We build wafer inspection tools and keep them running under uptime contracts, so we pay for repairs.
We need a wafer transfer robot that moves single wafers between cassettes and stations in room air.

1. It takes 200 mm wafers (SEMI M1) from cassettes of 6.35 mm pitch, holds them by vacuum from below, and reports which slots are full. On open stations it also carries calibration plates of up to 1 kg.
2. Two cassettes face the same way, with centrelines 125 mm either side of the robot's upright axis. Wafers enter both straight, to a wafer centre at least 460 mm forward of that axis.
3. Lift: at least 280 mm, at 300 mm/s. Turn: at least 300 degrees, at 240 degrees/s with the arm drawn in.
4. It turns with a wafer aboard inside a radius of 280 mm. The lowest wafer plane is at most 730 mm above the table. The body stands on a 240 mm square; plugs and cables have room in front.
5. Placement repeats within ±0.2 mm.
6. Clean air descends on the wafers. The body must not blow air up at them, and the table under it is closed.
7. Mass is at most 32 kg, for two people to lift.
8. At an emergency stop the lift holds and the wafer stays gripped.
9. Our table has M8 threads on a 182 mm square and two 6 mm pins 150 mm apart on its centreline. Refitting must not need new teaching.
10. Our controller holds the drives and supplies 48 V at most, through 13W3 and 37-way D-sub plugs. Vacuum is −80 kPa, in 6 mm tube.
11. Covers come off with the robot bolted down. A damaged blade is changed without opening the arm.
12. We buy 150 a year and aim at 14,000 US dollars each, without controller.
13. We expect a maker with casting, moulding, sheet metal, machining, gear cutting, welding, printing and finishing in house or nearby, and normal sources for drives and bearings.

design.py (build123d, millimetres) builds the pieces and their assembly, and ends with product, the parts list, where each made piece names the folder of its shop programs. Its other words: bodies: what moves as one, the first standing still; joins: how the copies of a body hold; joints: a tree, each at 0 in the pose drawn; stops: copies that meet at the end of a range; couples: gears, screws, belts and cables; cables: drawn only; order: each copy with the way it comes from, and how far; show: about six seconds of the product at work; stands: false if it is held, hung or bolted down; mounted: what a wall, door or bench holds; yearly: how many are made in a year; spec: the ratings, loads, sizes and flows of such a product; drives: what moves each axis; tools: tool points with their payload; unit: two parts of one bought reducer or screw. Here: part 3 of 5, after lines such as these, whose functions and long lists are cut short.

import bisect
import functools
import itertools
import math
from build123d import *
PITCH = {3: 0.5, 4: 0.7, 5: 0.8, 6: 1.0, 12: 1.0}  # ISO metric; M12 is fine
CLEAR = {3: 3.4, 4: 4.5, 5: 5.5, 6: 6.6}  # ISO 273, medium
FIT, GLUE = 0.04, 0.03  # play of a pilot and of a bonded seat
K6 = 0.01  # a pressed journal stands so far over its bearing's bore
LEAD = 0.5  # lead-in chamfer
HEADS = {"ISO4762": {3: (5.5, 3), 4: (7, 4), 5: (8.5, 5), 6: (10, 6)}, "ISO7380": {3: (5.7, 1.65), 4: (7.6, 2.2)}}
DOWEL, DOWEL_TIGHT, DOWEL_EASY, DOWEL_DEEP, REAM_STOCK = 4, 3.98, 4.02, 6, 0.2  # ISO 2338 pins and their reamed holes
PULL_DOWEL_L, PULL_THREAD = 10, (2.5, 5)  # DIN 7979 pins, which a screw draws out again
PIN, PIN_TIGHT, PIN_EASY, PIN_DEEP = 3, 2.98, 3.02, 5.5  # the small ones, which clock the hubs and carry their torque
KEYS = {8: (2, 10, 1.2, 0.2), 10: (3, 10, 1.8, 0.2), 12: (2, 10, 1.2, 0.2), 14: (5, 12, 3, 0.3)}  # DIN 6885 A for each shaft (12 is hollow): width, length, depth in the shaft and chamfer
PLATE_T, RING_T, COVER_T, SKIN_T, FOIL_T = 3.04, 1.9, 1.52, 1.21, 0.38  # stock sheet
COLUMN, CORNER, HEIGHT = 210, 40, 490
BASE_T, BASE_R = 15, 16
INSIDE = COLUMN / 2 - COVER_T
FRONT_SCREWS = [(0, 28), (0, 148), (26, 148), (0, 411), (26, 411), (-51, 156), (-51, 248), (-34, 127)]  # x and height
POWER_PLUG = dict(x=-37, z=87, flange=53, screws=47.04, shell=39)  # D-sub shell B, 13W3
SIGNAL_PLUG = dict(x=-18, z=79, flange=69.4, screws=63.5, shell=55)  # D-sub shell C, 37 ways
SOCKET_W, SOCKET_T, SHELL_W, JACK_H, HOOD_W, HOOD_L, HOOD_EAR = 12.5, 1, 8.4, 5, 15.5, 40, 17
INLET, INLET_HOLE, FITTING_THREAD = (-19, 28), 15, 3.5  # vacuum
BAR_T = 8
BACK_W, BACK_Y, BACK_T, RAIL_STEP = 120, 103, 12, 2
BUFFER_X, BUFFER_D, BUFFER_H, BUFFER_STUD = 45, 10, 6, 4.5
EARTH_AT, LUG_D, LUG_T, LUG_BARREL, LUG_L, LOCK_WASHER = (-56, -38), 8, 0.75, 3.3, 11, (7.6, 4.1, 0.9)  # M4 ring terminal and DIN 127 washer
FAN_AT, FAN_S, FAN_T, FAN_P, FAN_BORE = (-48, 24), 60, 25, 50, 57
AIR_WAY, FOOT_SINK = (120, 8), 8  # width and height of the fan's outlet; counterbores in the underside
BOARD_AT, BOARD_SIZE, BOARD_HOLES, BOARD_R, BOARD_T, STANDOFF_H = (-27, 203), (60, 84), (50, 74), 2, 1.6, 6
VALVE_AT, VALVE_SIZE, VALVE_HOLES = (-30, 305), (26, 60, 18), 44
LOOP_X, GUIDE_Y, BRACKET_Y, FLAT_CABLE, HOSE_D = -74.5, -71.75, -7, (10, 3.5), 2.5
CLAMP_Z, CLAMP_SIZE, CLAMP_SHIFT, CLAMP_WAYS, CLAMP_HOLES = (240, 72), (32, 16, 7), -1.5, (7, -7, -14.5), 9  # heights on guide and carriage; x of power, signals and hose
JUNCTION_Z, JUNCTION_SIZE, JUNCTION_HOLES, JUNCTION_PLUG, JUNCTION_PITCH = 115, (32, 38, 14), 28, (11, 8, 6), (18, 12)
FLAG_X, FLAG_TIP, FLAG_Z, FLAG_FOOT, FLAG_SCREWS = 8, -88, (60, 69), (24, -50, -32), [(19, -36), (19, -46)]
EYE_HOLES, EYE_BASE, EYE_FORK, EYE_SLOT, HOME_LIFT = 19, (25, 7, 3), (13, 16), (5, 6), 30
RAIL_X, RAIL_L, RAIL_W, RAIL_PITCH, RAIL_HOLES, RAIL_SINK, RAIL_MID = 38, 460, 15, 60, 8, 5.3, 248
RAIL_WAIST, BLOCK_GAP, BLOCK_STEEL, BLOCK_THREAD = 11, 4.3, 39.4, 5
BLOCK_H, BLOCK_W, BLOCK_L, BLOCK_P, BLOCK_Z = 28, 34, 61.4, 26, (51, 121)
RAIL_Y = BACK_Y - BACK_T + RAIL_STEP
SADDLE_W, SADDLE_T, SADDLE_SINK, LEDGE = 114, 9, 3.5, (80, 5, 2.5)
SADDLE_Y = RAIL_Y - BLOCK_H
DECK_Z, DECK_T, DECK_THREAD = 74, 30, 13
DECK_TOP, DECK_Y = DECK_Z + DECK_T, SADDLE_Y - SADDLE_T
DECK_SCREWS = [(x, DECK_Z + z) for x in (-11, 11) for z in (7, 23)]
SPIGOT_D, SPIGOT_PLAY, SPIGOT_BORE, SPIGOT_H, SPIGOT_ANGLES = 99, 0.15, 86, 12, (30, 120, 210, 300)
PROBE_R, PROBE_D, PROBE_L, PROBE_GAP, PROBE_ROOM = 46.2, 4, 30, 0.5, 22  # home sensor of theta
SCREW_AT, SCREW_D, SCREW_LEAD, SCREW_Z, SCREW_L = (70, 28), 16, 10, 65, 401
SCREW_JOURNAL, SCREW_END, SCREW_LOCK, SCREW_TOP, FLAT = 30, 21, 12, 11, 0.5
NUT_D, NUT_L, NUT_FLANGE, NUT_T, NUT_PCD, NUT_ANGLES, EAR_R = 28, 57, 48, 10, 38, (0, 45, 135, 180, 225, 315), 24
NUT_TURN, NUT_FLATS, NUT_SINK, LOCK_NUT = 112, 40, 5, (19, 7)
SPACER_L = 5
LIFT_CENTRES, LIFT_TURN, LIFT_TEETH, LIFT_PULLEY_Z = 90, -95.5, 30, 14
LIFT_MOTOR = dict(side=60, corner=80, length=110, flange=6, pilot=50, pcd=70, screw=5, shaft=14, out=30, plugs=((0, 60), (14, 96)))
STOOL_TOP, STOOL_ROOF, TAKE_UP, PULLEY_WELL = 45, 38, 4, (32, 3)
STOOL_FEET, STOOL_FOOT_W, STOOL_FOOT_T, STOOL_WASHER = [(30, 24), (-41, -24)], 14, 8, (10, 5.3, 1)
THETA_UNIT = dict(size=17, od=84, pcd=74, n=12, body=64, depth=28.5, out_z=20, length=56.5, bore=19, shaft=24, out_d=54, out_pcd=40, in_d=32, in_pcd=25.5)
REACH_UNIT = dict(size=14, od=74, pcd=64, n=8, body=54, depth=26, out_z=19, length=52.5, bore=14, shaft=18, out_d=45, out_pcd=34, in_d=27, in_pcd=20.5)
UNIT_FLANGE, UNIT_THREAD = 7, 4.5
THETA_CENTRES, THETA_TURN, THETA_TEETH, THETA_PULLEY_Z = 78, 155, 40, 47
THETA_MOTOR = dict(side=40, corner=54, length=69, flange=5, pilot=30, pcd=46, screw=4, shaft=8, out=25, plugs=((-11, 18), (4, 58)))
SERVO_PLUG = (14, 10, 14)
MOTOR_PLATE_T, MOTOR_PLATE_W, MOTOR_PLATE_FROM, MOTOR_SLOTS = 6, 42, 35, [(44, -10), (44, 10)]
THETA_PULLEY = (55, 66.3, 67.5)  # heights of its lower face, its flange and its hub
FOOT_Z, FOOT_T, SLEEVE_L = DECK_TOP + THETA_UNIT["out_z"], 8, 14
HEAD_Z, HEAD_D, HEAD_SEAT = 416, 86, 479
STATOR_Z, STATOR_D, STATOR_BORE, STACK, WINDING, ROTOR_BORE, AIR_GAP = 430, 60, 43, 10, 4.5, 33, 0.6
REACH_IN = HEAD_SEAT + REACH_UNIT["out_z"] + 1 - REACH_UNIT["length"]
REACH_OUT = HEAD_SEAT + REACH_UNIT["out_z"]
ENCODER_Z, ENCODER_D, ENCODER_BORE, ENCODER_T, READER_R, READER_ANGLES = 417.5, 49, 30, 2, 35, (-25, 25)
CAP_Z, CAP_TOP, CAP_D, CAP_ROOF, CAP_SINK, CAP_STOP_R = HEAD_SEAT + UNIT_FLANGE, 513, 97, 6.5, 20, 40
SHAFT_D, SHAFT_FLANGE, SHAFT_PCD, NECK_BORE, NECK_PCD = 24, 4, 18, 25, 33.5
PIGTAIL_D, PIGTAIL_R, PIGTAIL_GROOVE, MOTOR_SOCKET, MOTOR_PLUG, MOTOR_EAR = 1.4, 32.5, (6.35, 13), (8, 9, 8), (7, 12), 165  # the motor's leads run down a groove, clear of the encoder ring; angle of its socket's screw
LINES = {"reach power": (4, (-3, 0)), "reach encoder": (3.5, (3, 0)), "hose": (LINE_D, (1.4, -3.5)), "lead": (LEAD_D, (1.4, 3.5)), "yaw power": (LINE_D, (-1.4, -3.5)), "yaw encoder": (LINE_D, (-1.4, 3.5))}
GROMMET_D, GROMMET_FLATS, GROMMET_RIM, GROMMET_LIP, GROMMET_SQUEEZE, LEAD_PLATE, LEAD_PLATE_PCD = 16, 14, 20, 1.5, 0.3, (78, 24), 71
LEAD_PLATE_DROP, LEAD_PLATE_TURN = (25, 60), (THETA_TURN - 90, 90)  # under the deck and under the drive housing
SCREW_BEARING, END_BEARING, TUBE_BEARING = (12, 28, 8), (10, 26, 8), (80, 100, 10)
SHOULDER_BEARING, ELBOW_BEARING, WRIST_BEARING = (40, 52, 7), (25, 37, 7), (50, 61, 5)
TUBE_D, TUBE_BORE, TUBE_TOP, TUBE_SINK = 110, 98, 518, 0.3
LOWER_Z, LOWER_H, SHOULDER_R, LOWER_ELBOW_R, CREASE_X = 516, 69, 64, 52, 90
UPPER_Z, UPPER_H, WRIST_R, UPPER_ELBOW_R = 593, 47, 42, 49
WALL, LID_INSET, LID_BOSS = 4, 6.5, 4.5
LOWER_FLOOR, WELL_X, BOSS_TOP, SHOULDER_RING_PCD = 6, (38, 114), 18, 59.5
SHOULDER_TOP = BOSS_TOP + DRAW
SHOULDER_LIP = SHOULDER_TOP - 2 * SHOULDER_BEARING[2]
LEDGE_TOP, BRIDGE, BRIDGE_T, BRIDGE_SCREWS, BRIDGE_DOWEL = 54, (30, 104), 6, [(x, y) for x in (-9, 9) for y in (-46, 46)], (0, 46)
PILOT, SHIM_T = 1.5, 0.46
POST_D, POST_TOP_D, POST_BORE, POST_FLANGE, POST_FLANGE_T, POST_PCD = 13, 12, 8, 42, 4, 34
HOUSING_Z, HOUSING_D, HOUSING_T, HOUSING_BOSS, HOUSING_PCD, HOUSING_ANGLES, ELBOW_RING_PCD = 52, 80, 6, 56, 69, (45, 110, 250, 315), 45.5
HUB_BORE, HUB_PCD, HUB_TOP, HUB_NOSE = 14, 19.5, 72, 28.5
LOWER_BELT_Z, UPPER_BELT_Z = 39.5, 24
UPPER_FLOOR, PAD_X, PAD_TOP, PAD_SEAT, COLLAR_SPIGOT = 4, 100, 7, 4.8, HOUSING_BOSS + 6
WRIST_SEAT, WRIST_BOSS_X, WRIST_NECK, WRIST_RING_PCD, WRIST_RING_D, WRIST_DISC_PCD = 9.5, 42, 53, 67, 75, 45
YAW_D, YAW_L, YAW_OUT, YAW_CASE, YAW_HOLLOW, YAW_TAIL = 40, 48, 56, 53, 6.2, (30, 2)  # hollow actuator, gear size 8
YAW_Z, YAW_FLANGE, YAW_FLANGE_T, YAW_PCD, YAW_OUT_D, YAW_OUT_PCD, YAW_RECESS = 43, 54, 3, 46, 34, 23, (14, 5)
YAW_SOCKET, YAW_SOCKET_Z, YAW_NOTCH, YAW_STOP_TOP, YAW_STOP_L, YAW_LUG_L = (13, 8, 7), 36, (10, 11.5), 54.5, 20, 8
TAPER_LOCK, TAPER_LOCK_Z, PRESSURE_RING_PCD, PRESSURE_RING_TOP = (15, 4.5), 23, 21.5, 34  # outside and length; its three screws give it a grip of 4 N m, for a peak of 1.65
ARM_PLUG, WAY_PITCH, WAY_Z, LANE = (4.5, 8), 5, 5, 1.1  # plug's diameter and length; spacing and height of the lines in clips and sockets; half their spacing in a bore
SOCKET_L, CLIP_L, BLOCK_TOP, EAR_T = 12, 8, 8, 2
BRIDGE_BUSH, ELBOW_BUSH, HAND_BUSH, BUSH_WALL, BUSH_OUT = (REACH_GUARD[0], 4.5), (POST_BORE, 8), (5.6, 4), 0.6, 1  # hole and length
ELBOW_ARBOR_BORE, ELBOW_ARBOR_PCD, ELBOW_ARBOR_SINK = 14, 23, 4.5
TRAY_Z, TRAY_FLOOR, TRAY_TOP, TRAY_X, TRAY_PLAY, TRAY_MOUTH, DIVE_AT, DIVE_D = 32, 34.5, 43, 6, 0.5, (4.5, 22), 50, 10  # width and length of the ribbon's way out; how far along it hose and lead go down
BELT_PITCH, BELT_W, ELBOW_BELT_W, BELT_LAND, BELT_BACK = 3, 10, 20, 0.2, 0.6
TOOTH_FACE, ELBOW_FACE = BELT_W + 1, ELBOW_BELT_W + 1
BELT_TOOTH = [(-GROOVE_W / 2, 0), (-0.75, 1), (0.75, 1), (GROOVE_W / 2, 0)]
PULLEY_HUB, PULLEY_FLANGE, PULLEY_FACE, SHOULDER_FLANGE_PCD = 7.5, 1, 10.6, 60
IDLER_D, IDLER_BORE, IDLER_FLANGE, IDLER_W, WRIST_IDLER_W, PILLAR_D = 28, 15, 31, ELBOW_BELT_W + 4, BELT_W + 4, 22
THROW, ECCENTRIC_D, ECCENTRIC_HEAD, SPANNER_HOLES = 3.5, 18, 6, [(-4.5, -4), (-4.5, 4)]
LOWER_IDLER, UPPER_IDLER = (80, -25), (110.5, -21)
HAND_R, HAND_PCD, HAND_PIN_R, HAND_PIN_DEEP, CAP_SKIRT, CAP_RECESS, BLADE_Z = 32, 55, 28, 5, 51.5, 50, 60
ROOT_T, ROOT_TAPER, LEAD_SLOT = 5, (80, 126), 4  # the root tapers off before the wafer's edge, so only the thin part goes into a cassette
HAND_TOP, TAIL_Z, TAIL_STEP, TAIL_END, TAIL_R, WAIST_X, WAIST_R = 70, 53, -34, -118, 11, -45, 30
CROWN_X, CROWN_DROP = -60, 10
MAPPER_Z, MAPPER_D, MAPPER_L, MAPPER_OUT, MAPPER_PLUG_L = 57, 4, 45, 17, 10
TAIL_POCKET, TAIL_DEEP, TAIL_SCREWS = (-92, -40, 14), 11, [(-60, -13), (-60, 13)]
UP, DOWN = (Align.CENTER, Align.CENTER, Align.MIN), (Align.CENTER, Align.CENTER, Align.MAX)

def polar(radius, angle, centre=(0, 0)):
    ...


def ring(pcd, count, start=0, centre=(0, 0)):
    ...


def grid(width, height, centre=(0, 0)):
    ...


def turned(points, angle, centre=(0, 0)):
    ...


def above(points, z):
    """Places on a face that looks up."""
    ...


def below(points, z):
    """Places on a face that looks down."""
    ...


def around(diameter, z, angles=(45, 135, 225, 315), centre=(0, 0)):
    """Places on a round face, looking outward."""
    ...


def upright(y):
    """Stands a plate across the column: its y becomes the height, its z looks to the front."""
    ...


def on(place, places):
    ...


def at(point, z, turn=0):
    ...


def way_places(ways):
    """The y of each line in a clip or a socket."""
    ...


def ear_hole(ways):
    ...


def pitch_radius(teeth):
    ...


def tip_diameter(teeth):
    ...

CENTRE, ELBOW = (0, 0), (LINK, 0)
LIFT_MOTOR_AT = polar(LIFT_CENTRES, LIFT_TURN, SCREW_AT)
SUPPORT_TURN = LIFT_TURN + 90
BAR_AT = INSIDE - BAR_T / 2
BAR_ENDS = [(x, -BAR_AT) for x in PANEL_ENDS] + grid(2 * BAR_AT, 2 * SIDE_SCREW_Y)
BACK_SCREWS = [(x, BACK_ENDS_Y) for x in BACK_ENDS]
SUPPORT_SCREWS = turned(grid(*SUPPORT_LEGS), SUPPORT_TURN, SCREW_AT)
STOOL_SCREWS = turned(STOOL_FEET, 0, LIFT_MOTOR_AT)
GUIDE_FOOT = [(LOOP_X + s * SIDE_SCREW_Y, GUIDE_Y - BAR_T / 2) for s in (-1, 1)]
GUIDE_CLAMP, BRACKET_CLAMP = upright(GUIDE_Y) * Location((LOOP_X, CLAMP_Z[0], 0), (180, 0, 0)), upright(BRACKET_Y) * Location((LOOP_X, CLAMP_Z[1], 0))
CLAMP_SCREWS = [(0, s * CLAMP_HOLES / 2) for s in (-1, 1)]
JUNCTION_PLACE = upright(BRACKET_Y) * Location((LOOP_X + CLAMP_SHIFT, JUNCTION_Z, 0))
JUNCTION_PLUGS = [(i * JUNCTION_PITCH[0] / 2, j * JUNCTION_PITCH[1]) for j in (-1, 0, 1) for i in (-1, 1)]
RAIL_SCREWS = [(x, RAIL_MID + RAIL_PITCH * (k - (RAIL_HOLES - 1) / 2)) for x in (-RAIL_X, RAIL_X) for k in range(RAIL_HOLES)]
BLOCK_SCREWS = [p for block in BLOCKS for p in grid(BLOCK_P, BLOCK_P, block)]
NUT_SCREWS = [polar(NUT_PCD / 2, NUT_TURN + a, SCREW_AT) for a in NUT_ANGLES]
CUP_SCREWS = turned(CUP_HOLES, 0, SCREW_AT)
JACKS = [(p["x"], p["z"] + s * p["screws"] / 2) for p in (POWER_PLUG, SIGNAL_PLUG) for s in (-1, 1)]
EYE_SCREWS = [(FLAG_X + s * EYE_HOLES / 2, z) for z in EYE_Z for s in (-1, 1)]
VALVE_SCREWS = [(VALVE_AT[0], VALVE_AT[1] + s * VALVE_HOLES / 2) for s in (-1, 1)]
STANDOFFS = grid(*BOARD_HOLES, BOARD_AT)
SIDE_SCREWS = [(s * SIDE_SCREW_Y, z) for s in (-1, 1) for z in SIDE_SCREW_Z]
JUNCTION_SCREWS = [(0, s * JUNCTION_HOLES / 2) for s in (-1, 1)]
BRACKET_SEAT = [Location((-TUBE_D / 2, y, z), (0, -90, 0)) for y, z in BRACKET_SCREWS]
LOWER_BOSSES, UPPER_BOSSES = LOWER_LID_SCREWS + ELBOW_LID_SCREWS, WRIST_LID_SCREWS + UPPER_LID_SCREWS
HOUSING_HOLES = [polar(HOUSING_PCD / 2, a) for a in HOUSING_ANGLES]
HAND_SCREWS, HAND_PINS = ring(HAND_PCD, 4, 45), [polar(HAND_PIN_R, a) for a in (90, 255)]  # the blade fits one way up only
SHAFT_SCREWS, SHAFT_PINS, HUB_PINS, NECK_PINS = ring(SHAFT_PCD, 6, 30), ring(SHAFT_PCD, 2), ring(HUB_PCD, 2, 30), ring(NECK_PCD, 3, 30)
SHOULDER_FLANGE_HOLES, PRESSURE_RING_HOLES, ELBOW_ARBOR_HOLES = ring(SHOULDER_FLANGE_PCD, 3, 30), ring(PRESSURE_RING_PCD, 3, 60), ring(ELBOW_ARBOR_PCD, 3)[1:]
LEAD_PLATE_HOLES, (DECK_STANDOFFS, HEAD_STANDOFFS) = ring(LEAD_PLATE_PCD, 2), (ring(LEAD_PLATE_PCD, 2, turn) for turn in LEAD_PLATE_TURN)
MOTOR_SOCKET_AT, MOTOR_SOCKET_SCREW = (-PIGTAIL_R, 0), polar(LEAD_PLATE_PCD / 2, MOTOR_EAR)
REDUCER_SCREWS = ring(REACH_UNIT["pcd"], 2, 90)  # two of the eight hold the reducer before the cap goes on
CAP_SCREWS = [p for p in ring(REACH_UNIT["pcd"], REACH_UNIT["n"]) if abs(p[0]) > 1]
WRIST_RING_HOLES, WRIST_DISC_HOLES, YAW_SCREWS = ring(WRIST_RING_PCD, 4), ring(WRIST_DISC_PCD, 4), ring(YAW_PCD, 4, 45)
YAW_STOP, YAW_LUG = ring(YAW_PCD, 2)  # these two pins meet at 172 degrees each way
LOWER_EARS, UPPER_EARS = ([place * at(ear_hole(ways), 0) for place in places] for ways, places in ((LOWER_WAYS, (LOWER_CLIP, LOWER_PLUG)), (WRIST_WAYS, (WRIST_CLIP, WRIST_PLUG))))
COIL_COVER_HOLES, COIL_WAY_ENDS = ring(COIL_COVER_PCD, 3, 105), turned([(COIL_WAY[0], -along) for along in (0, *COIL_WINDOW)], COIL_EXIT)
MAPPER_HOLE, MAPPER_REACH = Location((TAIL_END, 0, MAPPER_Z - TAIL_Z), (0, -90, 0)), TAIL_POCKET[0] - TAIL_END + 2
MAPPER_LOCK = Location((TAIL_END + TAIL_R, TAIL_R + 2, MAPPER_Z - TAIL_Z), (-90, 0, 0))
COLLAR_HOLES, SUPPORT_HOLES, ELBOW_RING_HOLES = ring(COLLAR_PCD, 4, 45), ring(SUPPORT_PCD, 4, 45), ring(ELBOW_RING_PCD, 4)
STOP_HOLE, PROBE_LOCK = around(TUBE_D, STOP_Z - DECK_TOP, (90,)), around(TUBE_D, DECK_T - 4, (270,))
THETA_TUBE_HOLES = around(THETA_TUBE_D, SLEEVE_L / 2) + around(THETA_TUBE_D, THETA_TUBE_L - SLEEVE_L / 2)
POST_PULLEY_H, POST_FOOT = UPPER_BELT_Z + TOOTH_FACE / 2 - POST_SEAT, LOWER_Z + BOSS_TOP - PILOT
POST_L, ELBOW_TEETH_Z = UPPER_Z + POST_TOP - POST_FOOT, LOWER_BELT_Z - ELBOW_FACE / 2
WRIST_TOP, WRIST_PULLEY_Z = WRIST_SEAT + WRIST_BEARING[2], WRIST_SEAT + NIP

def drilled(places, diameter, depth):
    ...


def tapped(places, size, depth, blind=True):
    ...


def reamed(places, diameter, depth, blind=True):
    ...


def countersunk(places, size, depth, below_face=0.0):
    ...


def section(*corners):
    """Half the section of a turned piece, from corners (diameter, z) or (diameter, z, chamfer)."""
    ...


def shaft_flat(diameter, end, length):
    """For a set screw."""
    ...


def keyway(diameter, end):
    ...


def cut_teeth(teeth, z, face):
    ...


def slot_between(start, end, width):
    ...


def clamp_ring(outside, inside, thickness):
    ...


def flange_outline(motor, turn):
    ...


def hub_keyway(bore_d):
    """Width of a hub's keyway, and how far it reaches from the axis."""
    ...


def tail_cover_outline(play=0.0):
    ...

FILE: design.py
def make_wrist_piece():
    """Clamps the blade; its tail holds the mapping sensor. z = 0 is the tail's underside."""
    top, clamp, (x0, x1, width) = HAND_TOP - TAIL_Z, BLADE_Z + ROOT_T - TAIL_Z, TAIL_POCKET
    nose = (TAIL_END + TAIL_R, 0)
    slant = 90 + math.degrees(math.asin((WAIST_R - TAIL_R) / (WAIST_X - nose[0])))
    with BuildPart() as piece:
        with BuildSketch():
            with BuildLine():
                CenterArc((0, 0), HAND_R, -90, 180)
                CenterArc(nose, TAIL_R, slant, 360 - 2 * slant)
                for side in (-1, 1):
                    waist = (WAIST_X, side * (HAND_R - WAIST_R))
                    Line((0, side * HAND_R), (WAIST_X, side * HAND_R))
                    ThreePointArc((WAIST_X, side * HAND_R), polar(WAIST_R, side * (90 + slant) / 2, waist), polar(WAIST_R, side * slant, waist))
                    Line(polar(WAIST_R, side * slant, waist), polar(TAIL_R, side * slant, nose))
            make_face()
        extrude(amount=top)
        with BuildSketch(Plane.XZ):  # the tail falls away in one arc
            with BuildLine():
                TangentArc((CROWN_X, top), (TAIL_END - 1, top - CROWN_DROP), tangent=(-1, 0))
                Polyline((TAIL_END - 1, top - CROWN_DROP), (TAIL_END - 1, top + 1), (CROWN_X, top + 1), (CROWN_X, top))
            make_face()
        extrude(amount=HAND_R + 1, both=True, mode=Mode.SUBTRACT)
        with Locations((TAIL_STEP, 0, 0)):  # room for the cap and the blade
            Box(3 * HAND_R, 3 * HAND_R, clamp, align=(Align.MIN, Align.CENTER, Align.MIN), mode=Mode.SUBTRACT)
        countersunk(above(HAND_SCREWS, top), 3, top)
        drilled([MAPPER_HOLE], MAPPER_D + 0.1, MAPPER_REACH)
        # Underside
        extrude(tail_cover_outline(0.2), amount=SKIN_T, mode=Mode.SUBTRACT)
        with BuildSketch():
            with Locations(((x0 + x1) / 2, 0)):
                RectangleRounded(x1 - x0, width, 3.5)
            SlotCenterPoint((x1, 0), (TAIL_STEP + 2, 0), 7)  # the lead's way to the sensor's plug
        extrude(amount=TAIL_DEEP, mode=Mode.SUBTRACT)
        reamed(below(HAND_PINS, clamp), DOWEL_EASY, 2.5)
        tapped(below(TAIL_SCREWS, SKIN_T), 3, 7)
        tapped([MAPPER_LOCK], 3, TAIL_R + 2, blind=False)
    return piece.part


def make_tail_cover():
    with BuildPart() as plate:
        extrude(tail_cover_outline(), amount=SKIN_T)
        drilled(above(TAIL_SCREWS, SKIN_T), CLEAR[3], SKIN_T)
    return plate.part


def make_junction_board():
    with BuildPart() as board:
        with BuildSketch():
            RectangleRounded(*BOARD_SIZE, BOARD_R)
        extrude(amount=BOARD_T)
        drilled(above(grid(*BOARD_HOLES), BOARD_T), 3.2, BOARD_T)
    return board.part


# ================================================================ bought parts
@functools.cache
def make_screw(standard, size, length):
    with BuildPart() as screw:
        Cylinder(size / 2, length, align=DOWN)
        chamfer(screw.edges().sort_by(Axis.Z)[0], 0.6 * PITCH[size])
        diameter, height = HEADS.get(standard, {}).get(size, (0, 0))
        if standard == "ISO4762":
            revolve(section((0, 0), (diameter, 0), (diameter, height, size / 10), (0, height)), Axis.Z)
        elif standard == "ISO7380":
            with BuildSketch(Plane.XZ):
                with BuildLine():
                    Polyline((0.4 * size, height), (0, height), (0, 0), (diameter / 2, 0), (diameter / 2, 0.15 * height))
                    RadiusArc((0.4 * size, height), (diameter / 2, 0.15 * height), size)
                make_face()
            revolve(axis=Axis.Z)
        elif standard == "ISO10642":
            Cone(size / 2, 1.12 * size, 0.62 * size, align=DOWN)
        with BuildSketch(Plane.XY.offset(height)):
            RegularPolygon({"ISO4762": 0.4, "ISO4026": 0.25}.get(standard, 0.32) * size, 6, major_radius=False)
        extrude(amount=-0.4 * size, mode=Mode.SUBTRACT)
    return screw.part


@functools.cache
def make_dowel(length, diameter=DOWEL):
    edge = min(diameter, DOWEL) / 10
    with BuildPart() as pin:
        revolve(section((0, 0), (diameter, 0, edge), (diameter, length, edge), (0, length)), Axis.Z)
    return pin.part


def make_pull_dowel():
    with BuildPart() as pin:
        add(make_dowel(PULL_DOWEL_L))
        drilled(above([CENTRE], PULL_DOWEL_L), *PULL_THREAD)
    return pin.part


def make_taper_lock():
    """Its two tapered rings, drawn as one and tightened."""
    with BuildPart() as element:
        clamp_ring(TAPER_LOCK[0], POST_TOP_D - 0.02, TAPER_LOCK[1])
        Box(TAPER_LOCK[0], 0.5, TAPER_LOCK[1], align=(Align.MAX, Align.CENTER, Align.MIN), mode=Mode.SUBTRACT)
    return element.part


def make_key(diameter):
    width, length, _, edge = KEYS[diameter]
    with BuildPart() as key:
        with BuildSketch():
            SlotOverall(length, width)
        extrude(amount=width)
        chamfer(key.faces().sort_by(Axis.Z)[0].edges() + key.faces().sort_by(Axis.Z)[-1].edges(), edge)
    return key.part


def hexagon(across, height):
    with BuildSketch() as outline:
        RegularPolygon(across / 2, 6, major_radius=False)
    extrude(outline.sketch, amount=height)


@functools.cache
def make_standoff(height):
    with BuildPart() as standoff:
        hexagon(5, height)
        Cylinder(1.5, 6, align=DOWN)
        drilled(above([CENTRE], height), 3, min(8, height - 1))
    return standoff.part


def make_lock_nut():
    with BuildPart() as nut:
        hexagon(*LOCK_NUT)
        drilled(above([CENTRE], LOCK_NUT[1]), SCREW_BEARING[0], LOCK_NUT[1])
    return nut.part


def make_spacer():
    with BuildPart() as spacer:
        clamp_ring(SCREW_BEARING[0] + 4, SCREW_BEARING[0] + 0.2, SPACER_L)
    return spacer.part


@functools.cache
def make_inner_ring(size):
    bore_d, od, width = size
    race = bore_d + 0.35 * (od - bore_d)
    with BuildPart() as inner:
        revolve(section((bore_d, 0, 0.3), (race, 0), (race, width), (bore_d, width, 0.3)), Axis.Z)
    return inner.part


@functools.cache
def make_outer_ring(size):
    """With its balls and shields."""
    bore_d, od, width = size
    lip, race = bore_d + 0.35 * (od - bore_d) + 0.1, od - 0.35 * (od - bore_d)
    with BuildPart() as outer:
        revolve(section((lip, 0.4), (race, 0.4), (race, 0), (od, 0, 0.3), (od, width, 0.3), (race, width), (race, width - 0.4), (lip, width - 0.4)), Axis.Z)
    return outer.part


def rail_section(play=0.0):
    wide, waist, top = RAIL_W / 2 + play, RAIL_WAIST / 2 + play, RAIL_W + play
    side = [(wide, 0), (wide, 0.45 * RAIL_W), (waist, 0.58 * RAIL_W), (waist, 0.68 * RAIL_W), (wide, 0.8 * RAIL_W), (wide, top - 0.75), (wide - 0.75, top)]
    with BuildSketch(Plane.XZ) as outline:
        Polygon(*side, *[(-x, z) for x, z in reversed(side)], align=None)
    return outline.sketch


def make_rail():
    holes = [(0, z - RAIL_MID) for _, z in RAIL_SCREWS[:RAIL_HOLES]]
    with BuildPart() as rail:
        extrude(rail_section(), amount=RAIL_L / 2, both=True)
        drilled(above(holes, RAIL_W), CLEAR[4], RAIL_W)
        drilled(above(holes, RAIL_W), 7.5, RAIL_SINK)
    return rail.part


def make_rail_block():
    with BuildPart() as block:
        with Locations((0, 0, BLOCK_GAP)):
            Box(BLOCK_W, BLOCK_STEEL, BLOCK_H - BLOCK_GAP, align=UP)
            Box(BLOCK_W - 1, BLOCK_L, BLOCK_H - BLOCK_GAP - 1, align=UP)  # end caps
        extrude(rail_section(0.1), amount=BLOCK_L, both=True, mode=Mode.SUBTRACT)
        drilled(above(grid(BLOCK_P, BLOCK_P), BLOCK_H), 4, BLOCK_THREAD)
    return block.part


def make_ball_screw():
    journal, end, low = SCREW_BEARING[0], END_BEARING[0], -SCREW_JOURNAL - SCREW_END
    with BuildPart() as screw:
        revolve(section((0, low), (end, low, LEAD), (end, -SCREW_JOURNAL), (journal, -SCREW_JOURNAL, LEAD), (journal, 0), (SCREW_D, 0, LEAD), (SCREW_D, SCREW_L, LEAD), (end + K6, SCREW_L),
                        (end + K6, SCREW_L + SCREW_TOP, LEAD), (0, SCREW_L + SCREW_TOP)), Axis.Z)
        shaft_flat(end, low, PULLEY_HUB)
        keyway(end, low)
    return screw.part


def make_ball_nut():
    with BuildPart() as nut:
        Cylinder(NUT_FLANGE / 2, NUT_T, align=UP)
        Box(NUT_FLANGE, NUT_FLATS, NUT_T, align=UP, mode=Mode.INTERSECT)
        revolve(section((0, 0), (NUT_D - 0.02, 0), (NUT_D - 0.02, NUT_L, 0.8), (0, NUT_L)), Axis.Z)
        drilled(above([CENTRE], NUT_L), SCREW_D + 0.4, NUT_L)
        drilled(above([polar(NUT_PCD / 2, a) for a in NUT_ANGLES], NUT_T), CLEAR[5], NUT_T)
    return nut.part


def make_buffer():
    with BuildPart() as buffer:
        revolve(section((0, -BUFFER_STUD), (3, -BUFFER_STUD, 0.3), (3, 0), (BUFFER_D, 0), (BUFFER_D, BUFFER_H, 1), (0, BUFFER_H)), Axis.Z)
    return buffer.part


def make_servo(motor):
    """z = 0 is the flange's face. The plugs of power and encoder look along +y."""
    screws = ring(motor["pcd"], 4, 45)
    with BuildPart() as servo:
        extrude(flange_outline(motor, 0), amount=motor["length"])
        chamfer(servo.edges().group_by(Axis.Z)[-1], 1.5)
        drilled(above(screws, motor["length"]), 2 * motor["screw"] + 1, motor["length"] - motor["flange"])
        drilled(above(screws, motor["flange"]), CLEAR[motor["screw"]], motor["flange"])
        Cylinder(motor["pilot"] / 2, 2.5, align=DOWN)
        with Locations(*[(x, motor["side"] / 2, z) for x, z in motor["plugs"]]):
            Box(*SERVO_PLUG, align=(Align.CENTER, Align.MIN, Align.CENTER))
        drilled(below([CENTRE], -2.5), motor["shaft"] + 0.1, motor["out"] + 3)
    return servo.part


def make_servo_shaft(motor):
    with BuildPart() as shaft:
        revolve(section((0, -motor["out"]), (motor["shaft"], -motor["out"], LEAD), (motor["shaft"], motor["out"]), (0, motor["out"])), Axis.Z)
        shaft_flat(motor["shaft"], -motor["out"], motor["out"] - 6)
        keyway(motor["shaft"], -motor["out"])
    return shaft.part


def hub_diameter(bore_d):
    return max(20, bore_d + 10)

def make_pulley(teeth, bore_d):
    tip, low, hub = tip_diameter(teeth), PULLEY_HUB + PULLEY_FLANGE, hub_diameter(bore_d)
    high = low + PULLEY_FACE
    with BuildPart() as pulley:
        revolve(section((bore_d + 0.02, 0), (hub, 0, LEAD), (hub, PULLEY_HUB), (tip + 4, PULLEY_HUB), (tip + 4, low), (tip, low), (tip, high), (tip + 4, high), (tip + 4, high + PULLEY_FLANGE), (bore_d + 0.02, high + PULLEY_FLANGE)), Axis.Z)
        cut_teeth(teeth, low, PULLEY_FACE)
        drilled(around(hub, PULLEY_HUB / 2, (0,)), 4, hub / 2)
        width, reach = hub_keyway(bore_d)
        Box(reach, width, high + PULLEY_FLANGE, align=(Align.MAX, Align.CENTER, Align.MIN), mode=Mode.SUBTRACT)  # keyway
    return pulley.part


def make_belt(*wheels, width=BELT_W):
    """Wheels anticlockwise, as (centre, teeth, angle of a groove); no teeth means an idler on the belt's back."""
    radii = [pitch_radius(teeth) if teeth else -IDLER_D / 2 - BELT_BACK for _, teeth, _ in wheels]
    centres = [centre for centre, _, _ in wheels]
    leave = [math.degrees(math.atan2(b[1] - a[1], b[0] - a[0]) + math.asin((ra - rb) / math.dist(a, b))) - 90 for a, b, ra, rb in zip(centres, centres[1:] + centres, radii, radii[1:] + radii)]
    meet = leave[-1:] + leave[:-1]
    wraps = [(b - a) % 360 if r > 0 else -((a - b) % 360) for a, b, r in zip(meet, leave, radii)]

    def line(offset):
        arcs = [[polar(r + offset, a + t * wrap, c) for t in (0, 0.5, 1)] for c, r, a, wrap in zip(centres, radii, meet, wraps)]
        return [edge for arc, following in zip(arcs, arcs[1:] + arcs) for edge in (Edge.make_three_point_arc(*arc), Edge.make_line(arc[2], following[0]))]

    pitch_line = line(0)
    starts = [0, *itertools.accumulate(edge.length for edge in pitch_line)]
    meshed = sorted(starts[2 * k] + math.radians(a) * radii[k] for k, (_, teeth, turn) in enumerate(wheels) for n in range(teeth) if (a := (turn + 360 * n / teeth - meet[k]) % 360) < wraps[k])
    toothed = []
    for a, b in zip(meshed, meshed[1:] + [meshed[0] + starts[-1]]):  # between the wheels the teeth are spread evenly
        count = round((b - a) / BELT_PITCH)
        for along in ((a + (b - a) * n / count) % starts[-1] for n in range(count)):
            k = bisect.bisect(starts, along) - 1
            t = (along - starts[k]) / (starts[k + 1] - starts[k])
            point, way = pitch_line[k] @ t, pitch_line[k] % t
            toothed += [point + way * u + Vector(-way.Y, way.X) * (BELT_LAND + v) for u, v in BELT_TOOTH]
    with BuildPart() as belt:
        extrude(Face(Wire(line(BELT_BACK)), [Wire.make_polygon(toothed)]).moved(at(CENTRE, -width / 2)), amount=width, dir=(0, 0, 1), clean=False)
    return belt.part


def make_idler(width):
    low, high, bore_d = 0.5, width - 0.5, IDLER_BORE + 4.1
    with BuildPart() as idler:
        revolve(section((bore_d, low), (IDLER_FLANGE, low), (IDLER_FLANGE, low + 1), (IDLER_D, low + 1), (IDLER_D, high - 1), (IDLER_FLANGE, high - 1), (IDLER_FLANGE, high), (bore_d, high)), Axis.Z)
    return idler.part


def make_idler_ring(width):
    with BuildPart() as inner:
        clamp_ring(IDLER_BORE + 4, IDLER_BORE, width)
    return inner.part


def make_reducer_housing(unit):
    body, top, low = unit["body"] - 0.02, unit["out_z"] - 1, -unit["depth"]
    with BuildPart() as housing:
        revolve(section((unit["shaft"] + 0.2, low), (body, low, 0.8), (body, 0), (unit["od"], 0), (unit["od"], UNIT_FLANGE), (body, UNIT_FLANGE), (body, top, 0.8), (unit["out_d"] + 0.1, top),
                        (unit["out_d"] + 0.1, 2.2), (unit["shaft"] + 0.2, 2.2)), Axis.Z)
        drilled(above(ring(unit["pcd"], unit["n"]), UNIT_FLANGE), 3.5, UNIT_FLANGE)
    return housing.part


def make_reducer_output(unit):
    top, pilot = unit["out_z"], unit["shaft"] + 5
    with BuildPart() as output:
        revolve(section((unit["shaft"] + 0.2, 2.3), (unit["out_d"], 2.3, LEAD), (unit["out_d"], top, LEAD), (pilot, top), (pilot, top - 2), (unit["shaft"] + 0.2, top - 2)), Axis.Z)
        drilled(above(ring(unit["out_pcd"], unit["n"]), top), 3, UNIT_THREAD)
    return output.part


def input_face(unit):
    return unit["out_z"] + 1 - unit["length"]


def make_reducer_input(unit):
    low, step, top = input_face(unit), -unit["depth"] - 0.4, unit["out_z"] + 1
    with BuildPart() as shaft:
        revolve(section((unit["bore"], low), (unit["in_d"], low), (unit["in_d"], step), (unit["shaft"], step), (unit["shaft"], top, LEAD), (unit["bore"], top)), Axis.Z)
        drilled(below(ring(unit["in_pcd"], 6), low), 3, UNIT_THREAD)
    return shaft.part


def make_stator():
    with BuildPart() as stack:
        clamp_ring(STATOR_D, STATOR_BORE, STACK)
        with PolarLocations(STATOR_BORE / 2, 18):
            Box(2.4, 1.2, STACK, align=UP, mode=Mode.SUBTRACT)
    return stack.part


def make_windings():
    outer, inner = STATOR_D - 3.6, STATOR_BORE + 2.6
    with BuildPart() as windings:
        revolve(section((inner, 0), (inner, -WINDING, 1.3), (outer, -WINDING, 1.3), (outer, 0)), Axis.Z)
        mirror(about=Plane.XY.offset(STACK / 2))
    return windings.part


def make_rotor():
    outside = STATOR_BORE - 2 * AIR_GAP
    with BuildPart() as rotor:
        clamp_ring(outside, ROTOR_BORE, STACK + 4)
        with PolarLocations(outside / 2, 20):
            Box(4.8, 0.5, STACK + 4, align=UP, mode=Mode.SUBTRACT)  # between the magnets
    return rotor.part


def make_encoder_ring():
    with BuildPart() as disc:
        clamp_ring(ENCODER_D, ENCODER_BORE, ENCODER_T)
    return disc.part


def make_encoder_reader():
    with BuildPart() as reader:
        with BuildSketch():
            Circle(READER_R + 3.5)
            Circle(ROTOR_BORE / 2 + 1, mode=Mode.SUBTRACT)
            Polygon(CENTRE, polar(STATOR_D, -36), polar(STATOR_D, 36), align=None, mode=Mode.INTERSECT)
        extrude(amount=-BOARD_T)
        with Locations((ENCODER_D / 2 - 3, 0, 0)):
            Box(5, 8, ENCODER_Z - HEAD_Z - 0.3, align=UP)
        with Locations((READER_R - 7, 0, -BOARD_T)):
            Box(5, 10, 4, align=DOWN)  # its socket
        drilled(above([polar(READER_R, a) for a in READER_ANGLES], 0), CLEAR[3], BOARD_T)
    return reader.part


def make_yaw_case():
    """Servo with a strain wave gear and a hollow shaft; z = 0 is its flange's underside."""
    (tail, tail_l), low, top, shaft = YAW_TAIL, YAW_OUT - YAW_L - YAW_Z, YAW_CASE - YAW_Z, YAW_HOLLOW + 2.1
    with BuildPart() as case:
        revolve(section((shaft, low), (tail, low, LEAD), (tail, low + tail_l), (YAW_D, low + tail_l, LEAD), (YAW_D, 0), (YAW_FLANGE, 0), (YAW_FLANGE, YAW_FLANGE_T), (YAW_D, YAW_FLANGE_T), (YAW_D, top, LEAD),
                        (YAW_OUT_D + 0.1, top), (YAW_OUT_D + 0.1, top - 4.1), (shaft, top - 4.1)), Axis.Z)
        with Locations((1 - YAW_D / 2, 0, YAW_SOCKET_Z - YAW_Z)):  # its socket, with the angled plug
            Box(*YAW_SOCKET, align=(Align.MAX, Align.CENTER, Align.CENTER))
        drilled(above(YAW_SCREWS, YAW_FLANGE_T), CLEAR[3], YAW_FLANGE_T)
        drilled(above([YAW_STOP], YAW_FLANGE_T), PIN_EASY, YAW_FLANGE_T)
    return case.part


def make_yaw_output():
    (recess, deep), disc, top = YAW_RECESS, YAW_CASE - YAW_Z - 4, YAW_OUT - YAW_Z
    with BuildPart() as output:
        revolve(section((YAW_HOLLOW, top - YAW_L), (YAW_HOLLOW + 2, top - YAW_L), (YAW_HOLLOW + 2, disc), (YAW_OUT_D, disc), (YAW_OUT_D, top, 0.3), (recess, top), (recess, top - deep), (YAW_HOLLOW, top - deep, 1)), Axis.Z)
        drilled(above(ring(YAW_OUT_PCD, 4, 45), top), 3, UNIT_THREAD + 0.5)
    return output.part


def make_fan():
    with BuildPart() as fan:
        with BuildSketch():
            RectangleRounded(FAN_S, FAN_S, 3.4)
            Circle(FAN_BORE / 2, mode=Mode.SUBTRACT)
            Circle(FAN_S / 4)
        extrude(amount=FAN_T)
        with PolarLocations(FAN_S / 4 - 1, 3):
            Box(FAN_S / 4 + 0.5, 3, 2, align=(Align.MIN, Align.CENTER, Align.MIN))  # struts
        with Locations(*[at(CENTRE, 0.6 * FAN_T, 360 * k / 7) * Location((FAN_S / 3, 0, 0), (35, 0, 0)) for k in range(7)]):
            Box(0.23 * FAN_S, FAN_S / 4, 1)  # blades
        drilled(above(grid(FAN_P, FAN_P), FAN_T), 4.3, FAN_T)
    return fan.part


@functools.cache
def make_slot_sensor():
    with BuildPart() as sensor:
        Box(*EYE_BASE, align=UP)
        Box(EYE_FORK[0], EYE_BASE[1], EYE_FORK[1], align=UP)
        with Locations((0, 0, EYE_SLOT[1])):
            Box(EYE_SLOT[0], EYE_BASE[1], EYE_FORK[1], align=UP, mode=Mode.SUBTRACT)
        drilled(above([(s * EYE_HOLES / 2, 0) for s in (-1, 1)], EYE_BASE[2]), CLEAR[3], EYE_BASE[2])
    return sensor.part


def make_probe():
    with BuildPart() as probe:
        revolve(section((0, -PROBE_L), (PROBE_D, -PROBE_L, 0.3), (PROBE_D, 0, 0.3), (0, 0)), Axis.Z)
    return probe.part


def make_mapper():
    with BuildPart() as mapper:
        revolve(section((0, -MAPPER_L), (MAPPER_D, -MAPPER_L, 0.3), (MAPPER_D, 0, LEAD), (0, 0)), Axis.Z)
    return mapper.part


def make_mapper_plug():
    with BuildPart() as plug:
        revolve(section((0, -MAPPER_L - MAPPER_PLUG_L), (MAPPER_D, -MAPPER_L - MAPPER_PLUG_L, 1), (MAPPER_D, -MAPPER_L, 0.3), (0, -MAPPER_L)), Axis.Z)
    return plug.part


def make_vacuum_unit():
    width, length, height = VALVE_SIZE
    with BuildPart() as unit:
        Box(width, length, height, align=UP)
        chamfer(unit.edges().filter_by(Axis.Z), 1.5)
        with Locations((0, 0, height)):
            Box(width - 6, length / 2, 8, align=UP)  # coil and switch
        with Locations(Location((width / 4, 0, height / 2), (90, 0, 0))):
            Cylinder(4.5, length + 14)  # push-in ports
        drilled(above([(0, s * VALVE_HOLES / 2) for s in (-1, 1)], height), CLEAR[3], height)
    return unit.part


def make_fitting(tube):
    body, height = 2 * tube - 0.2, 10.5 + tube
    with BuildPart() as fitting:
        hexagon(2 * tube, 4)
        revolve(section((0, -FITTING_THREAD), (5, -FITTING_THREAD, 0.4), (5, 0), (body, 0), (body, height, 0.6), (tube + 2, height), (tube + 2, height + 1), (tube + 4, height + 1), (tube + 4, height + 2.5, 0.3), (0, height + 2.5)), Axis.Z)
        drilled(above([CENTRE], height + 2.5), tube + 0.2, height - 2)
        drilled(above([CENTRE], height), 2.5, height + FITTING_THREAD)
    return fitting.part


def make_barb():
    with BuildPart() as barb:
        hexagon(4.5, 2.5)
        revolve(section((0, -2.5), (3, -2.5, 0.3), (3, 2.5), (1.5, 2.5), (1.5, 5), (1.9, 5), (1.3, 7), (0, 7)), Axis.Z)
        drilled(above([CENTRE], 7), 1, 9.5)
    return barb.part


def make_o_ring():
    with BuildPart() as seal:
        Torus(2.5, 0.5)
    return seal.part


def d_shell(plug, play=0.0):
    with BuildSketch() as outline:
        Trapezoid(plug["shell"] + 2 * play, SHELL_W + 2 * play, 80, rotation=90)
        fillet(outline.vertices(), 2.5 + play)
    return outline.sketch


def plug_holes(plug):
    return [(0, s * plug["screws"] / 2) for s in (-1, 1)]


def make_socket(plug):
    with BuildPart() as socket:
        with BuildSketch():
            RectangleRounded(SOCKET_W, plug["flange"], 1)
        extrude(amount=SOCKET_T)
        extrude(d_shell(plug), amount=SOCKET_T + JACK_H + 3)
        extrude(d_shell(plug), amount=-BAR_T - 2)
        drilled(above(plug_holes(plug), SOCKET_T), 3.1, SOCKET_T)
    return socket.part


def make_plug(plug):
    half, neck = plug["flange"] / 2, 9
    with BuildPart() as hood:
        with BuildSketch(Plane.YZ) as side:
            Polygon((-half, 0), (half, 0), (half, HOOD_EAR), (half - 7, HOOD_EAR), (half - 7, HOOD_EAR + 5), (neck, HOOD_L - 4), (neck, HOOD_L),
                    (-neck, HOOD_L), (-neck, HOOD_L - 4), (7 - half, HOOD_EAR + 5), (7 - half, HOOD_EAR), (-half, HOOD_EAR), align=None)
        extrude(amount=HOOD_W / 2, both=True)
        chamfer(hood.faces().filter_by(Axis.X).edges(), 1)
        extrude(d_shell(plug, 0.1), amount=3.2, mode=Mode.SUBTRACT)
        drilled(above(plug_holes(plug), HOOD_EAR), CLEAR[3], HOOD_EAR)
    return hood.part


def make_junction():
    """Connector block, drawn with its plugs in: the flat cables below, the theta motor above, the rest in front."""
    (_, height, depth), (wide, thick, long) = JUNCTION_SIZE, JUNCTION_PLUG
    with BuildPart() as block:
        Box(*JUNCTION_SIZE, align=UP)
        with Locations(*above(JUNCTION_PLUGS, depth)):
            Box(*JUNCTION_PLUG, align=UP)
        with Locations(*[(x, (height + long) / 2, depth - thick / 2) for x, _ in JUNCTION_PLUGS[:2]]):
            Box(wide, long, thick)
        with Locations(*[(x - CLAMP_SHIFT, -(height + long) / 2, CLAMP_SIZE[2] / 2) for x in CLAMP_WAYS[:2]]):
            Box(wide, long, thick - 2)
        drilled(above(JUNCTION_SCREWS, depth), CLEAR[3], depth)
    return block.part


def make_cable_clamp():
    """The cables run through it along y."""
    _, length, depth = CLAMP_SIZE
    with BuildPart() as clamp:
        with Locations((CLAMP_SHIFT, 0, 0)):
            Box(*CLAMP_SIZE, align=UP)
        with BuildSketch(Plane.XZ):
            with Locations(*[(x, depth / 2) for x in CLAMP_WAYS[:2]]):
                SlotOverall(*FLAT_CABLE)
            with Locations((CLAMP_WAYS[2], depth / 2)):
                Circle(HOSE_D / 2)
        extrude(amount=length, both=True, mode=Mode.SUBTRACT)
        drilled(above(CLAMP_SCREWS, depth), CLEAR[3], depth)
    return clamp.part


def eared_block(length, ways):
    with Locations((0, 0, BLOCK_TOP)):
        Box(length, WAY_PITCH * len(ways) + 2, BLOCK_TOP, align=DOWN)
    with BuildSketch() as ear:
        SlotCenterPoint((0, ear_hole(ways)[1] / 2), ear_hole(ways), 7)
    extrude(ear.sketch, amount=EAR_T)
    drilled(above([ear_hole(ways)], EAR_T), CLEAR[3], EAR_T)


def make_lead_clip(ways):
    """It snaps shut over the lines, which run through it along x."""
    with BuildPart() as clip:
        eared_block(CLIP_L, ways)
        with BuildSketch(Plane.YZ):
            for name, y in way_places(ways).items():
                with Locations((y, WAY_Z)):
                    Circle(LINES[name][0] / 2)
        extrude(amount=CLIP_L, both=True, mode=Mode.SUBTRACT)
    return clip.part


def make_link_connector(ways):
    """Coupling block, drawn with a plug in each end of each way."""
    with BuildPart() as connector:
        eared_block(SOCKET_L, ways)
        with BuildSketch(Plane.YZ):
            with Locations(*[(y, WAY_Z) for y in way_places(ways).values()]):
                Circle(ARM_PLUG[0] / 2)
        extrude(amount=SOCKET_L / 2 + ARM_PLUG[1], both=True)
    return connector.part


def make_motor_connector():
    """Socket on the reach motor's pigtail, with its plug; z = 0 is the drive housing's underside."""
    with BuildPart() as connector:
        with BuildSketch():
            slot_between(MOTOR_SOCKET_AT, MOTOR_SOCKET_SCREW, 6)
        extrude(amount=-EAR_T)
        with Locations(MOTOR_SOCKET_AT):
            Box(*MOTOR_SOCKET, align=DOWN)
            Cylinder(MOTOR_PLUG[0] / 2, MOTOR_SOCKET[2] + MOTOR_PLUG[1], align=DOWN)
        drilled(above([MOTOR_SOCKET_SCREW], 0), CLEAR[3], EAR_T)
    return connector.part


def make_grommet():
    """It is slit to each way, so it is laid round lines that have their plugs on; the plate's hole squeezes it shut, and two flats keep it from turning."""
    low, top, waist = -GROMMET_LIP, RING_T + GROMMET_LIP, GROMMET_D + GROMMET_SQUEEZE
    with BuildPart() as grommet:
        revolve(section((0, low), (GROMMET_D - 1, low), (GROMMET_D + 1.5, 0), (waist, 0), (waist, RING_T), (GROMMET_RIM, RING_T), (GROMMET_RIM, top, LEAD), (0, top)), Axis.Z)
        with Locations(*[(0, side * (GROMMET_FLATS + GROMMET_SQUEEZE + GROMMET_D) / 2, RING_T) for side in (-1, 1)]):
            Box(GROMMET_RIM, GROMMET_D, top, align=DOWN, mode=Mode.SUBTRACT)
        for diameter, lane in LINES.values():
            drilled(above([lane], top), diameter, top - low)
    return grommet.part


def make_earth_lug():
    """The wire leaves along -y."""
    with BuildPart() as lug:
        with BuildSketch():
            Circle(LUG_D / 2)
            Rectangle(LUG_BARREL - 0.5, LUG_L - 4, align=(Align.CENTER, Align.MAX))
            Circle(4.3 / 2, mode=Mode.SUBTRACT)
        extrude(amount=LUG_T)
        with BuildSketch(Plane.XZ.offset(LUG_L)):
            with Locations((0, LUG_BARREL / 2)):
                Circle(LUG_BARREL / 2)
                Circle(LUG_BARREL / 2 - LUG_T, mode=Mode.SUBTRACT)
        extrude(amount=-4.8)
    return lug.part


def make_washer(size):
    with BuildPart() as washer:
        clamp_ring(*size)
    return washer.part


def make_cable_bush(hole, length):
    """Keeps the leads off a metal edge."""
    with BuildPart() as bush:
        revolve(section((hole - 2 * BUSH_WALL, 0), (hole - GLUE, 0, 0.2), (hole - GLUE, length), (hole - 2 * BUSH_WALL, length, 0.2)), Axis.Z)
    return bush.part


def make_port_plug():
    with BuildPart() as plug:
        revolve(section((0, -WALL), (12, -WALL, LEAD), (12, 0), (14, 0), (14, 1.2, LEAD), (0, 1.2)), Axis.Z)
        with BuildSketch(Plane.XY.offset(1.2)):
            RegularPolygon(2.5, 6, major_radius=False)
        extrude(amount=-3, mode=Mode.SUBTRACT)
    return plug.part


# ================================================================ places
BACK, PANEL, SADDLE, RAILS = upright(BACK_Y), upright(BAR_T - INSIDE), upright(SADDLE_Y), upright(RAIL_Y)
POSTS = [at((s * BAR_AT, 0), 0) for s in (-1, 1)]
SUPPORT_PLACE, STOOL_TURN = at(SCREW_AT, BASE_T, SUPPORT_TURN), 90
THETA_MOTOR_AT = polar(THETA_CENTRES, THETA_TURN)
SCREW_PULLEY, LIFT_PULLEY, DRIVE_PULLEY = at(SCREW_AT, LIFT_PULLEY_Z, LIFT_TURN), at(LIFT_MOTOR_AT, LIFT_PULLEY_Z, STOOL_TURN), at(THETA_MOTOR_AT, THETA_PULLEY_Z, THETA_TURN)
LIFT_SERVO_PLACE, THETA_SERVO_PLACE = at(LIFT_MOTOR_AT, STOOL_TOP, 135), at(THETA_MOTOR_AT, DECK_Z, THETA_TURN)
BELT_RISE = PULLEY_HUB + PULLEY_FLANGE + PULLEY_FACE / 2
LOWER, UPPER = at(CENTRE, LOWER_Z), at(CENTRE, UPPER_Z)
IDLER, WRIST_IDLER = at(LOWER_IDLER, LOWER_Z + LOWER_BELT_Z - IDLER_W / 2), at(UPPER_IDLER, UPPER_Z + UPPER_BELT_Z - WRIST_IDLER_W / 2)
POST_PLACE, ELBOW_TOP = at(ELBOW, POST_FOOT, 180), at(ELBOW, UPPER_Z)
LEAD_PLATE_Z = [z - drop - RING_T for z, drop in zip((DECK_Z, HEAD_Z), LEAD_PLATE_DROP)]
LEAD_PLATES = [at(CENTRE, z, turn) for z, turn in zip(LEAD_PLATE_Z, LEAD_PLATE_TURN)]
GROMMETS = [plate * at(CENTRE, 0, -90) for plate in LEAD_PLATES]
BOARD_PLACE = PANEL * Location((*BOARD_AT, -STANDOFF_H), (0, 180, 0))
VALVE_PLACE = PANEL * Location((*VALVE_AT, 0), (0, 180, 0))
SOCKETS = [PANEL * Location((plug["x"], plug["z"], BAR_T)) for plug in (POWER_PLUG, SIGNAL_PLUG)]
HOODS = [socket * Location((0, 0, SOCKET_T + JACK_H)) for socket in SOCKETS]
BALL_SCREW_PLACE, LIFT_SHAFT_PLACE = at(SCREW_AT, SCREW_Z, LIFT_TURN), at(LIFT_MOTOR_AT, STOOL_TOP, STOOL_TURN)
CLIP_EARS, PLUG_EARS = ([LOWER * lower * at(CENTRE, EAR_T), UPPER * upper * at(CENTRE, EAR_T)] for lower, upper in zip(LOWER_EARS, UPPER_EARS))
MAPPER_PLACE, WRIST_DISC = UPPER * Location((TAIL_END - MAPPER_OUT, 0, MAPPER_Z), (0, -90, 0)), below([CENTRE], UPPER_Z + WRIST_SEAT)[0]
HAND_Z = UPPER_Z + BLADE_Z


def pair(centre, z, size):
    return [at(centre, z + k * size[2]) for k in (0, 1)]


def set_screw(pulley, bore_d, height, length):
    return on(pulley, around(bore_d - 2 * FLAT + 2 * length, height, (0,)))


SCREW_PAIR = pair(SCREW_AT, SCREW_Z - 2 * SCREW_BEARING[2], SCREW_BEARING)
SHOULDER_PAIR = pair(CENTRE, LOWER_Z + SHOULDER_LIP, SHOULDER_BEARING)
ELBOW_PAIR = pair(ELBOW, LOWER_Z + LOWER_H - 2 * ELBOW_BEARING[2], ELBOW_BEARING)

CAP, BUTTON, SUNK, GRUB = "ISO4762", "ISO7380", "ISO10642", "ISO4026"
SCREWS = {  # standard, thread, length, places; set screws, bearing clamps and all screws that turn with a joint go in with a thread locker
    "Rail screw": (CAP, 4, 16, on(RAILS, above(RAIL_SCREWS, RAIL_W - RAIL_SINK))),
    "Backbone screw": (CAP, 6, 16, below(BACK_SCREWS, FOOT_SINK + 1.5)),
    "Bar screw": (CAP, 4, 16, below(BAR_ENDS + GUIDE_FOOT, FOOT_SINK)),
    "Support screw": (CAP, 4, 16, below(SUPPORT_SCREWS, FOOT_SINK)),
    "Stool screw": (CAP, 5, 20, above(STOOL_SCREWS, BASE_T + STOOL_FOOT_T + STOOL_WASHER[2])),
    "Top screw": (CAP, 4, 16, above(BACK_SCREWS + BAR_ENDS, HEIGHT - 4.5)),
    "Collar screw": (SUNK, 3, 8, above(COLLAR_HOLES, HEIGHT)),
    "Cup screw": (CAP, 3, 12, above(CUP_SCREWS, HEIGHT - 3.5)),
    "Support cap screw": (SUNK, 3, 10, on(SUPPORT_PLACE, above(SUPPORT_HOLES, SCREW_Z + PLATE_T - BASE_T))),
    "Lift motor screw": (CAP, 5, 12, above(ring(LIFT_MOTOR["pcd"], 4, 0, LIFT_MOTOR_AT), STOOL_TOP + LIFT_MOTOR["flange"])),
    "Earth screw": (CAP, 4, 8, above([EARTH_AT], BASE_T + LUG_T + LOCK_WASHER[2])),
    "Fan screw": (CAP, 4, 30, above(grid(FAN_P, FAN_P, FAN_AT), BASE_T + FAN_T)),
    "Board screw": (CAP, 3, 6, on(PANEL, below(STANDOFFS, -STANDOFF_H - BOARD_T))),
    "Sensor screw": (CAP, 3, 8, on(PANEL, below(EYE_SCREWS, -EYE_BASE[2]))),
    "Valve screw": (CAP, 3, 25, on(PANEL, below(VALVE_SCREWS, -VALVE_SIZE[2]))),
    "Clamp screw": (CAP, 3, 12, [p for clamp in (GUIDE_CLAMP, BRACKET_CLAMP) for p in on(clamp, above(CLAMP_SCREWS, CLAMP_SIZE[2]))]),
    "Plug screw": (CAP, 3, 20, on(PANEL, above(JACKS, BAR_T + SOCKET_T + JACK_H + HOOD_EAR))),
    "Front screw": (BUTTON, 3, 6, on(upright(-COLUMN / 2), above(FRONT_SCREWS, 0))),
    "Seam screw": (BUTTON, 3, 6, [p for y, z in SIDE_SCREWS for p in around(COLUMN, z, (0, 180), (0, y))]),
    "Screw pulley set screw": (GRUB, 4, 5, set_screw(SCREW_PULLEY, END_BEARING[0], PULLEY_HUB / 2, 5)),
    "Lift pulley set screw": (GRUB, 4, 5, set_screw(LIFT_PULLEY, LIFT_MOTOR["shaft"], PULLEY_HUB / 2, 5)),
    "Block screw": (BUTTON, 4, 10, on(SADDLE, above(BLOCK_SCREWS, SADDLE_T - SADDLE_SINK))),
    "Deck screw": (CAP, 5, 20, on(SADDLE, below(DECK_SCREWS, 0))),
    "Ball nut screw": (CAP, 5, 20, below(NUT_SCREWS, DECK_Z + NUT_SINK)),
    "Theta reducer screw": (CAP, 3, 12, above(ring(THETA_UNIT["pcd"], THETA_UNIT["n"]), DECK_TOP + UNIT_FLANGE)),
    "Motor plate screw": (CAP, 4, 12, below(turned(MOTOR_SLOTS, THETA_TURN), DECK_Z - MOTOR_PLATE_T)),
    "Theta motor screw": (CAP, 4, 10, above(ring(THETA_MOTOR["pcd"], 4, THETA_TURN + 45, THETA_MOTOR_AT), DECK_Z + THETA_MOTOR["flange"])),
    "Flag screw": (CAP, 3, 6, below(FLAG_SCREWS, DECK_Z - COVER_T)),
    "Bracket screw": (CAP, 3, 8, [p * at(CENTRE, RING_T) for p in BRACKET_SEAT]),
    "Junction screw": (CAP, 3, 16, on(JUNCTION_PLACE, above(JUNCTION_SCREWS, JUNCTION_SIZE[2]))),
    "Home sensor set screw": (GRUB, 3, 6, on(at(CENTRE, DECK_Z), on(PROBE_LOCK[0], above([CENTRE], PROBE_R + PROBE_D / 2 + 6 - TUBE_D / 2)))),
    "Lift tube screw": (SUNK, 4, 10, around(TUBE_D - 2 * TUBE_SINK, DECK_TOP + SPIGOT_H / 2, SPIGOT_ANGLES)),
    "Drive pulley set screw": (GRUB, 4, 6, set_screw(DRIVE_PULLEY, THETA_MOTOR["shaft"], PULLEY_HUB / 2, 6)),
    "Theta pulley screw": (CAP, 3, 16, below(ring(THETA_UNIT["in_pcd"], 6), THETA_PULLEY[0] + PILOT)),
    "Foot screw": (CAP, 3, 12, above(ring(THETA_UNIT["out_pcd"], THETA_UNIT["n"]), FOOT_Z + FOOT_T)),
    "Theta tube screw": (BUTTON, 4, 8, on(at(CENTRE, FOOT_Z + FOOT_T), THETA_TUBE_HOLES)),
    "Reader screw": (CAP, 3, 6, below([polar(READER_R, a) for a in READER_ANGLES], HEAD_Z - BOARD_T)),
    "Motor connector screw": (CAP, 3, 8, below([MOTOR_SOCKET_SCREW], HEAD_Z - EAR_T)),
    "Lead plate screw": (BUTTON, 3, 8, [p for plate in LEAD_PLATES for p in on(plate, below(LEAD_PLATE_HOLES, 0))]),
    "Reach reducer screw": (CAP, 3, 12, above(REDUCER_SCREWS, CAP_Z)),
    "Shoulder cap screw": (CAP, 3, 20, above(CAP_SCREWS, CAP_TOP - CAP_SINK)),
    "Shoulder pulley screw": (CAP, 3, 30, above(ring(NECK_PCD, 6), LOWER_Z + ELBOW_TEETH_Z + ELBOW_FACE - 10)),
    "Shoulder flange screw": (BUTTON, 3, 6, on(LOWER, below(SHOULDER_FLANGE_HOLES, ELBOW_TEETH_Z - COVER_T))),
    "Rotor shaft screw": (CAP, 3, 10, below(ring(REACH_UNIT["in_pcd"], 6), REACH_IN - 6)),
    "Reach shaft screw": (CAP, 3, 8, above(ring(REACH_UNIT["out_pcd"], REACH_UNIT["n"]), REACH_OUT + SHAFT_FLANGE)),
    "Shoulder ring screw": (BUTTON, 3, 10, on(LOWER, above(ring(SHOULDER_RING_PCD, 4, 45), SHOULDER_TOP + PLATE_T))),
    "Bridge screw": (CAP, 4, 12, on(LOWER, above(BRIDGE_SCREWS, LEDGE_TOP + BRIDGE_T))),
    "Bridge hub screw": (CAP, 3, 10, on(LOWER, above(SHAFT_SCREWS, LEDGE_TOP + BRIDGE_T))),
    "Post screw": (CAP, 3, 10, on(LOWER, above(ring(POST_PCD, 4, 45, ELBOW), BOSS_TOP - PILOT + POST_FLANGE_T))),

    "Elbow housing screw": (CAP, 4, 12, on(LOWER, above(turned(HOUSING_HOLES, 0, ELBOW), HOUSING_Z + HOUSING_T))),
    "Elbow ring screw": (SUNK, 3, 10, on(LOWER, above(turned(ELBOW_RING_HOLES, 0, ELBOW), LOWER_H + PLATE_T))),
    "Eccentric screw": (CAP, 5, 40, on(IDLER, above([(THROW, 0)], IDLER_W + ECCENTRIC_HEAD))),
    "Wrist eccentric screw": (CAP, 5, 30, on(WRIST_IDLER, above([(THROW, 0)], WRIST_IDLER_W + ECCENTRIC_HEAD))),
    "Lower lid screw": (SUNK, 3, 8, on(LOWER, above(LOWER_BOSSES, LOWER_H + PLATE_T))),
    "Pressure ring screw": (SUNK, 3, 10, on(ELBOW_TOP, above(PRESSURE_RING_HOLES, PRESSURE_RING_TOP))),
    "Elbow arbor screw": (CAP, 3, 8, on(ELBOW_TOP, above(ELBOW_ARBOR_HOLES, TRAY_TOP - ELBOW_ARBOR_SINK))),
    "Upper link screw": (CAP, 3, 16, on(UPPER, above(ring(HUB_PCD, 6, 0, ELBOW), PAD_SEAT))),
    "Wrist ring screw": (SUNK, 3, 8, on(UPPER, above(WRIST_RING_HOLES, WRIST_TOP + PLATE_T))),
    "Coil cover screw": (BUTTON, 3, 6, on(UPPER, below(COIL_COVER_HOLES, 0))),
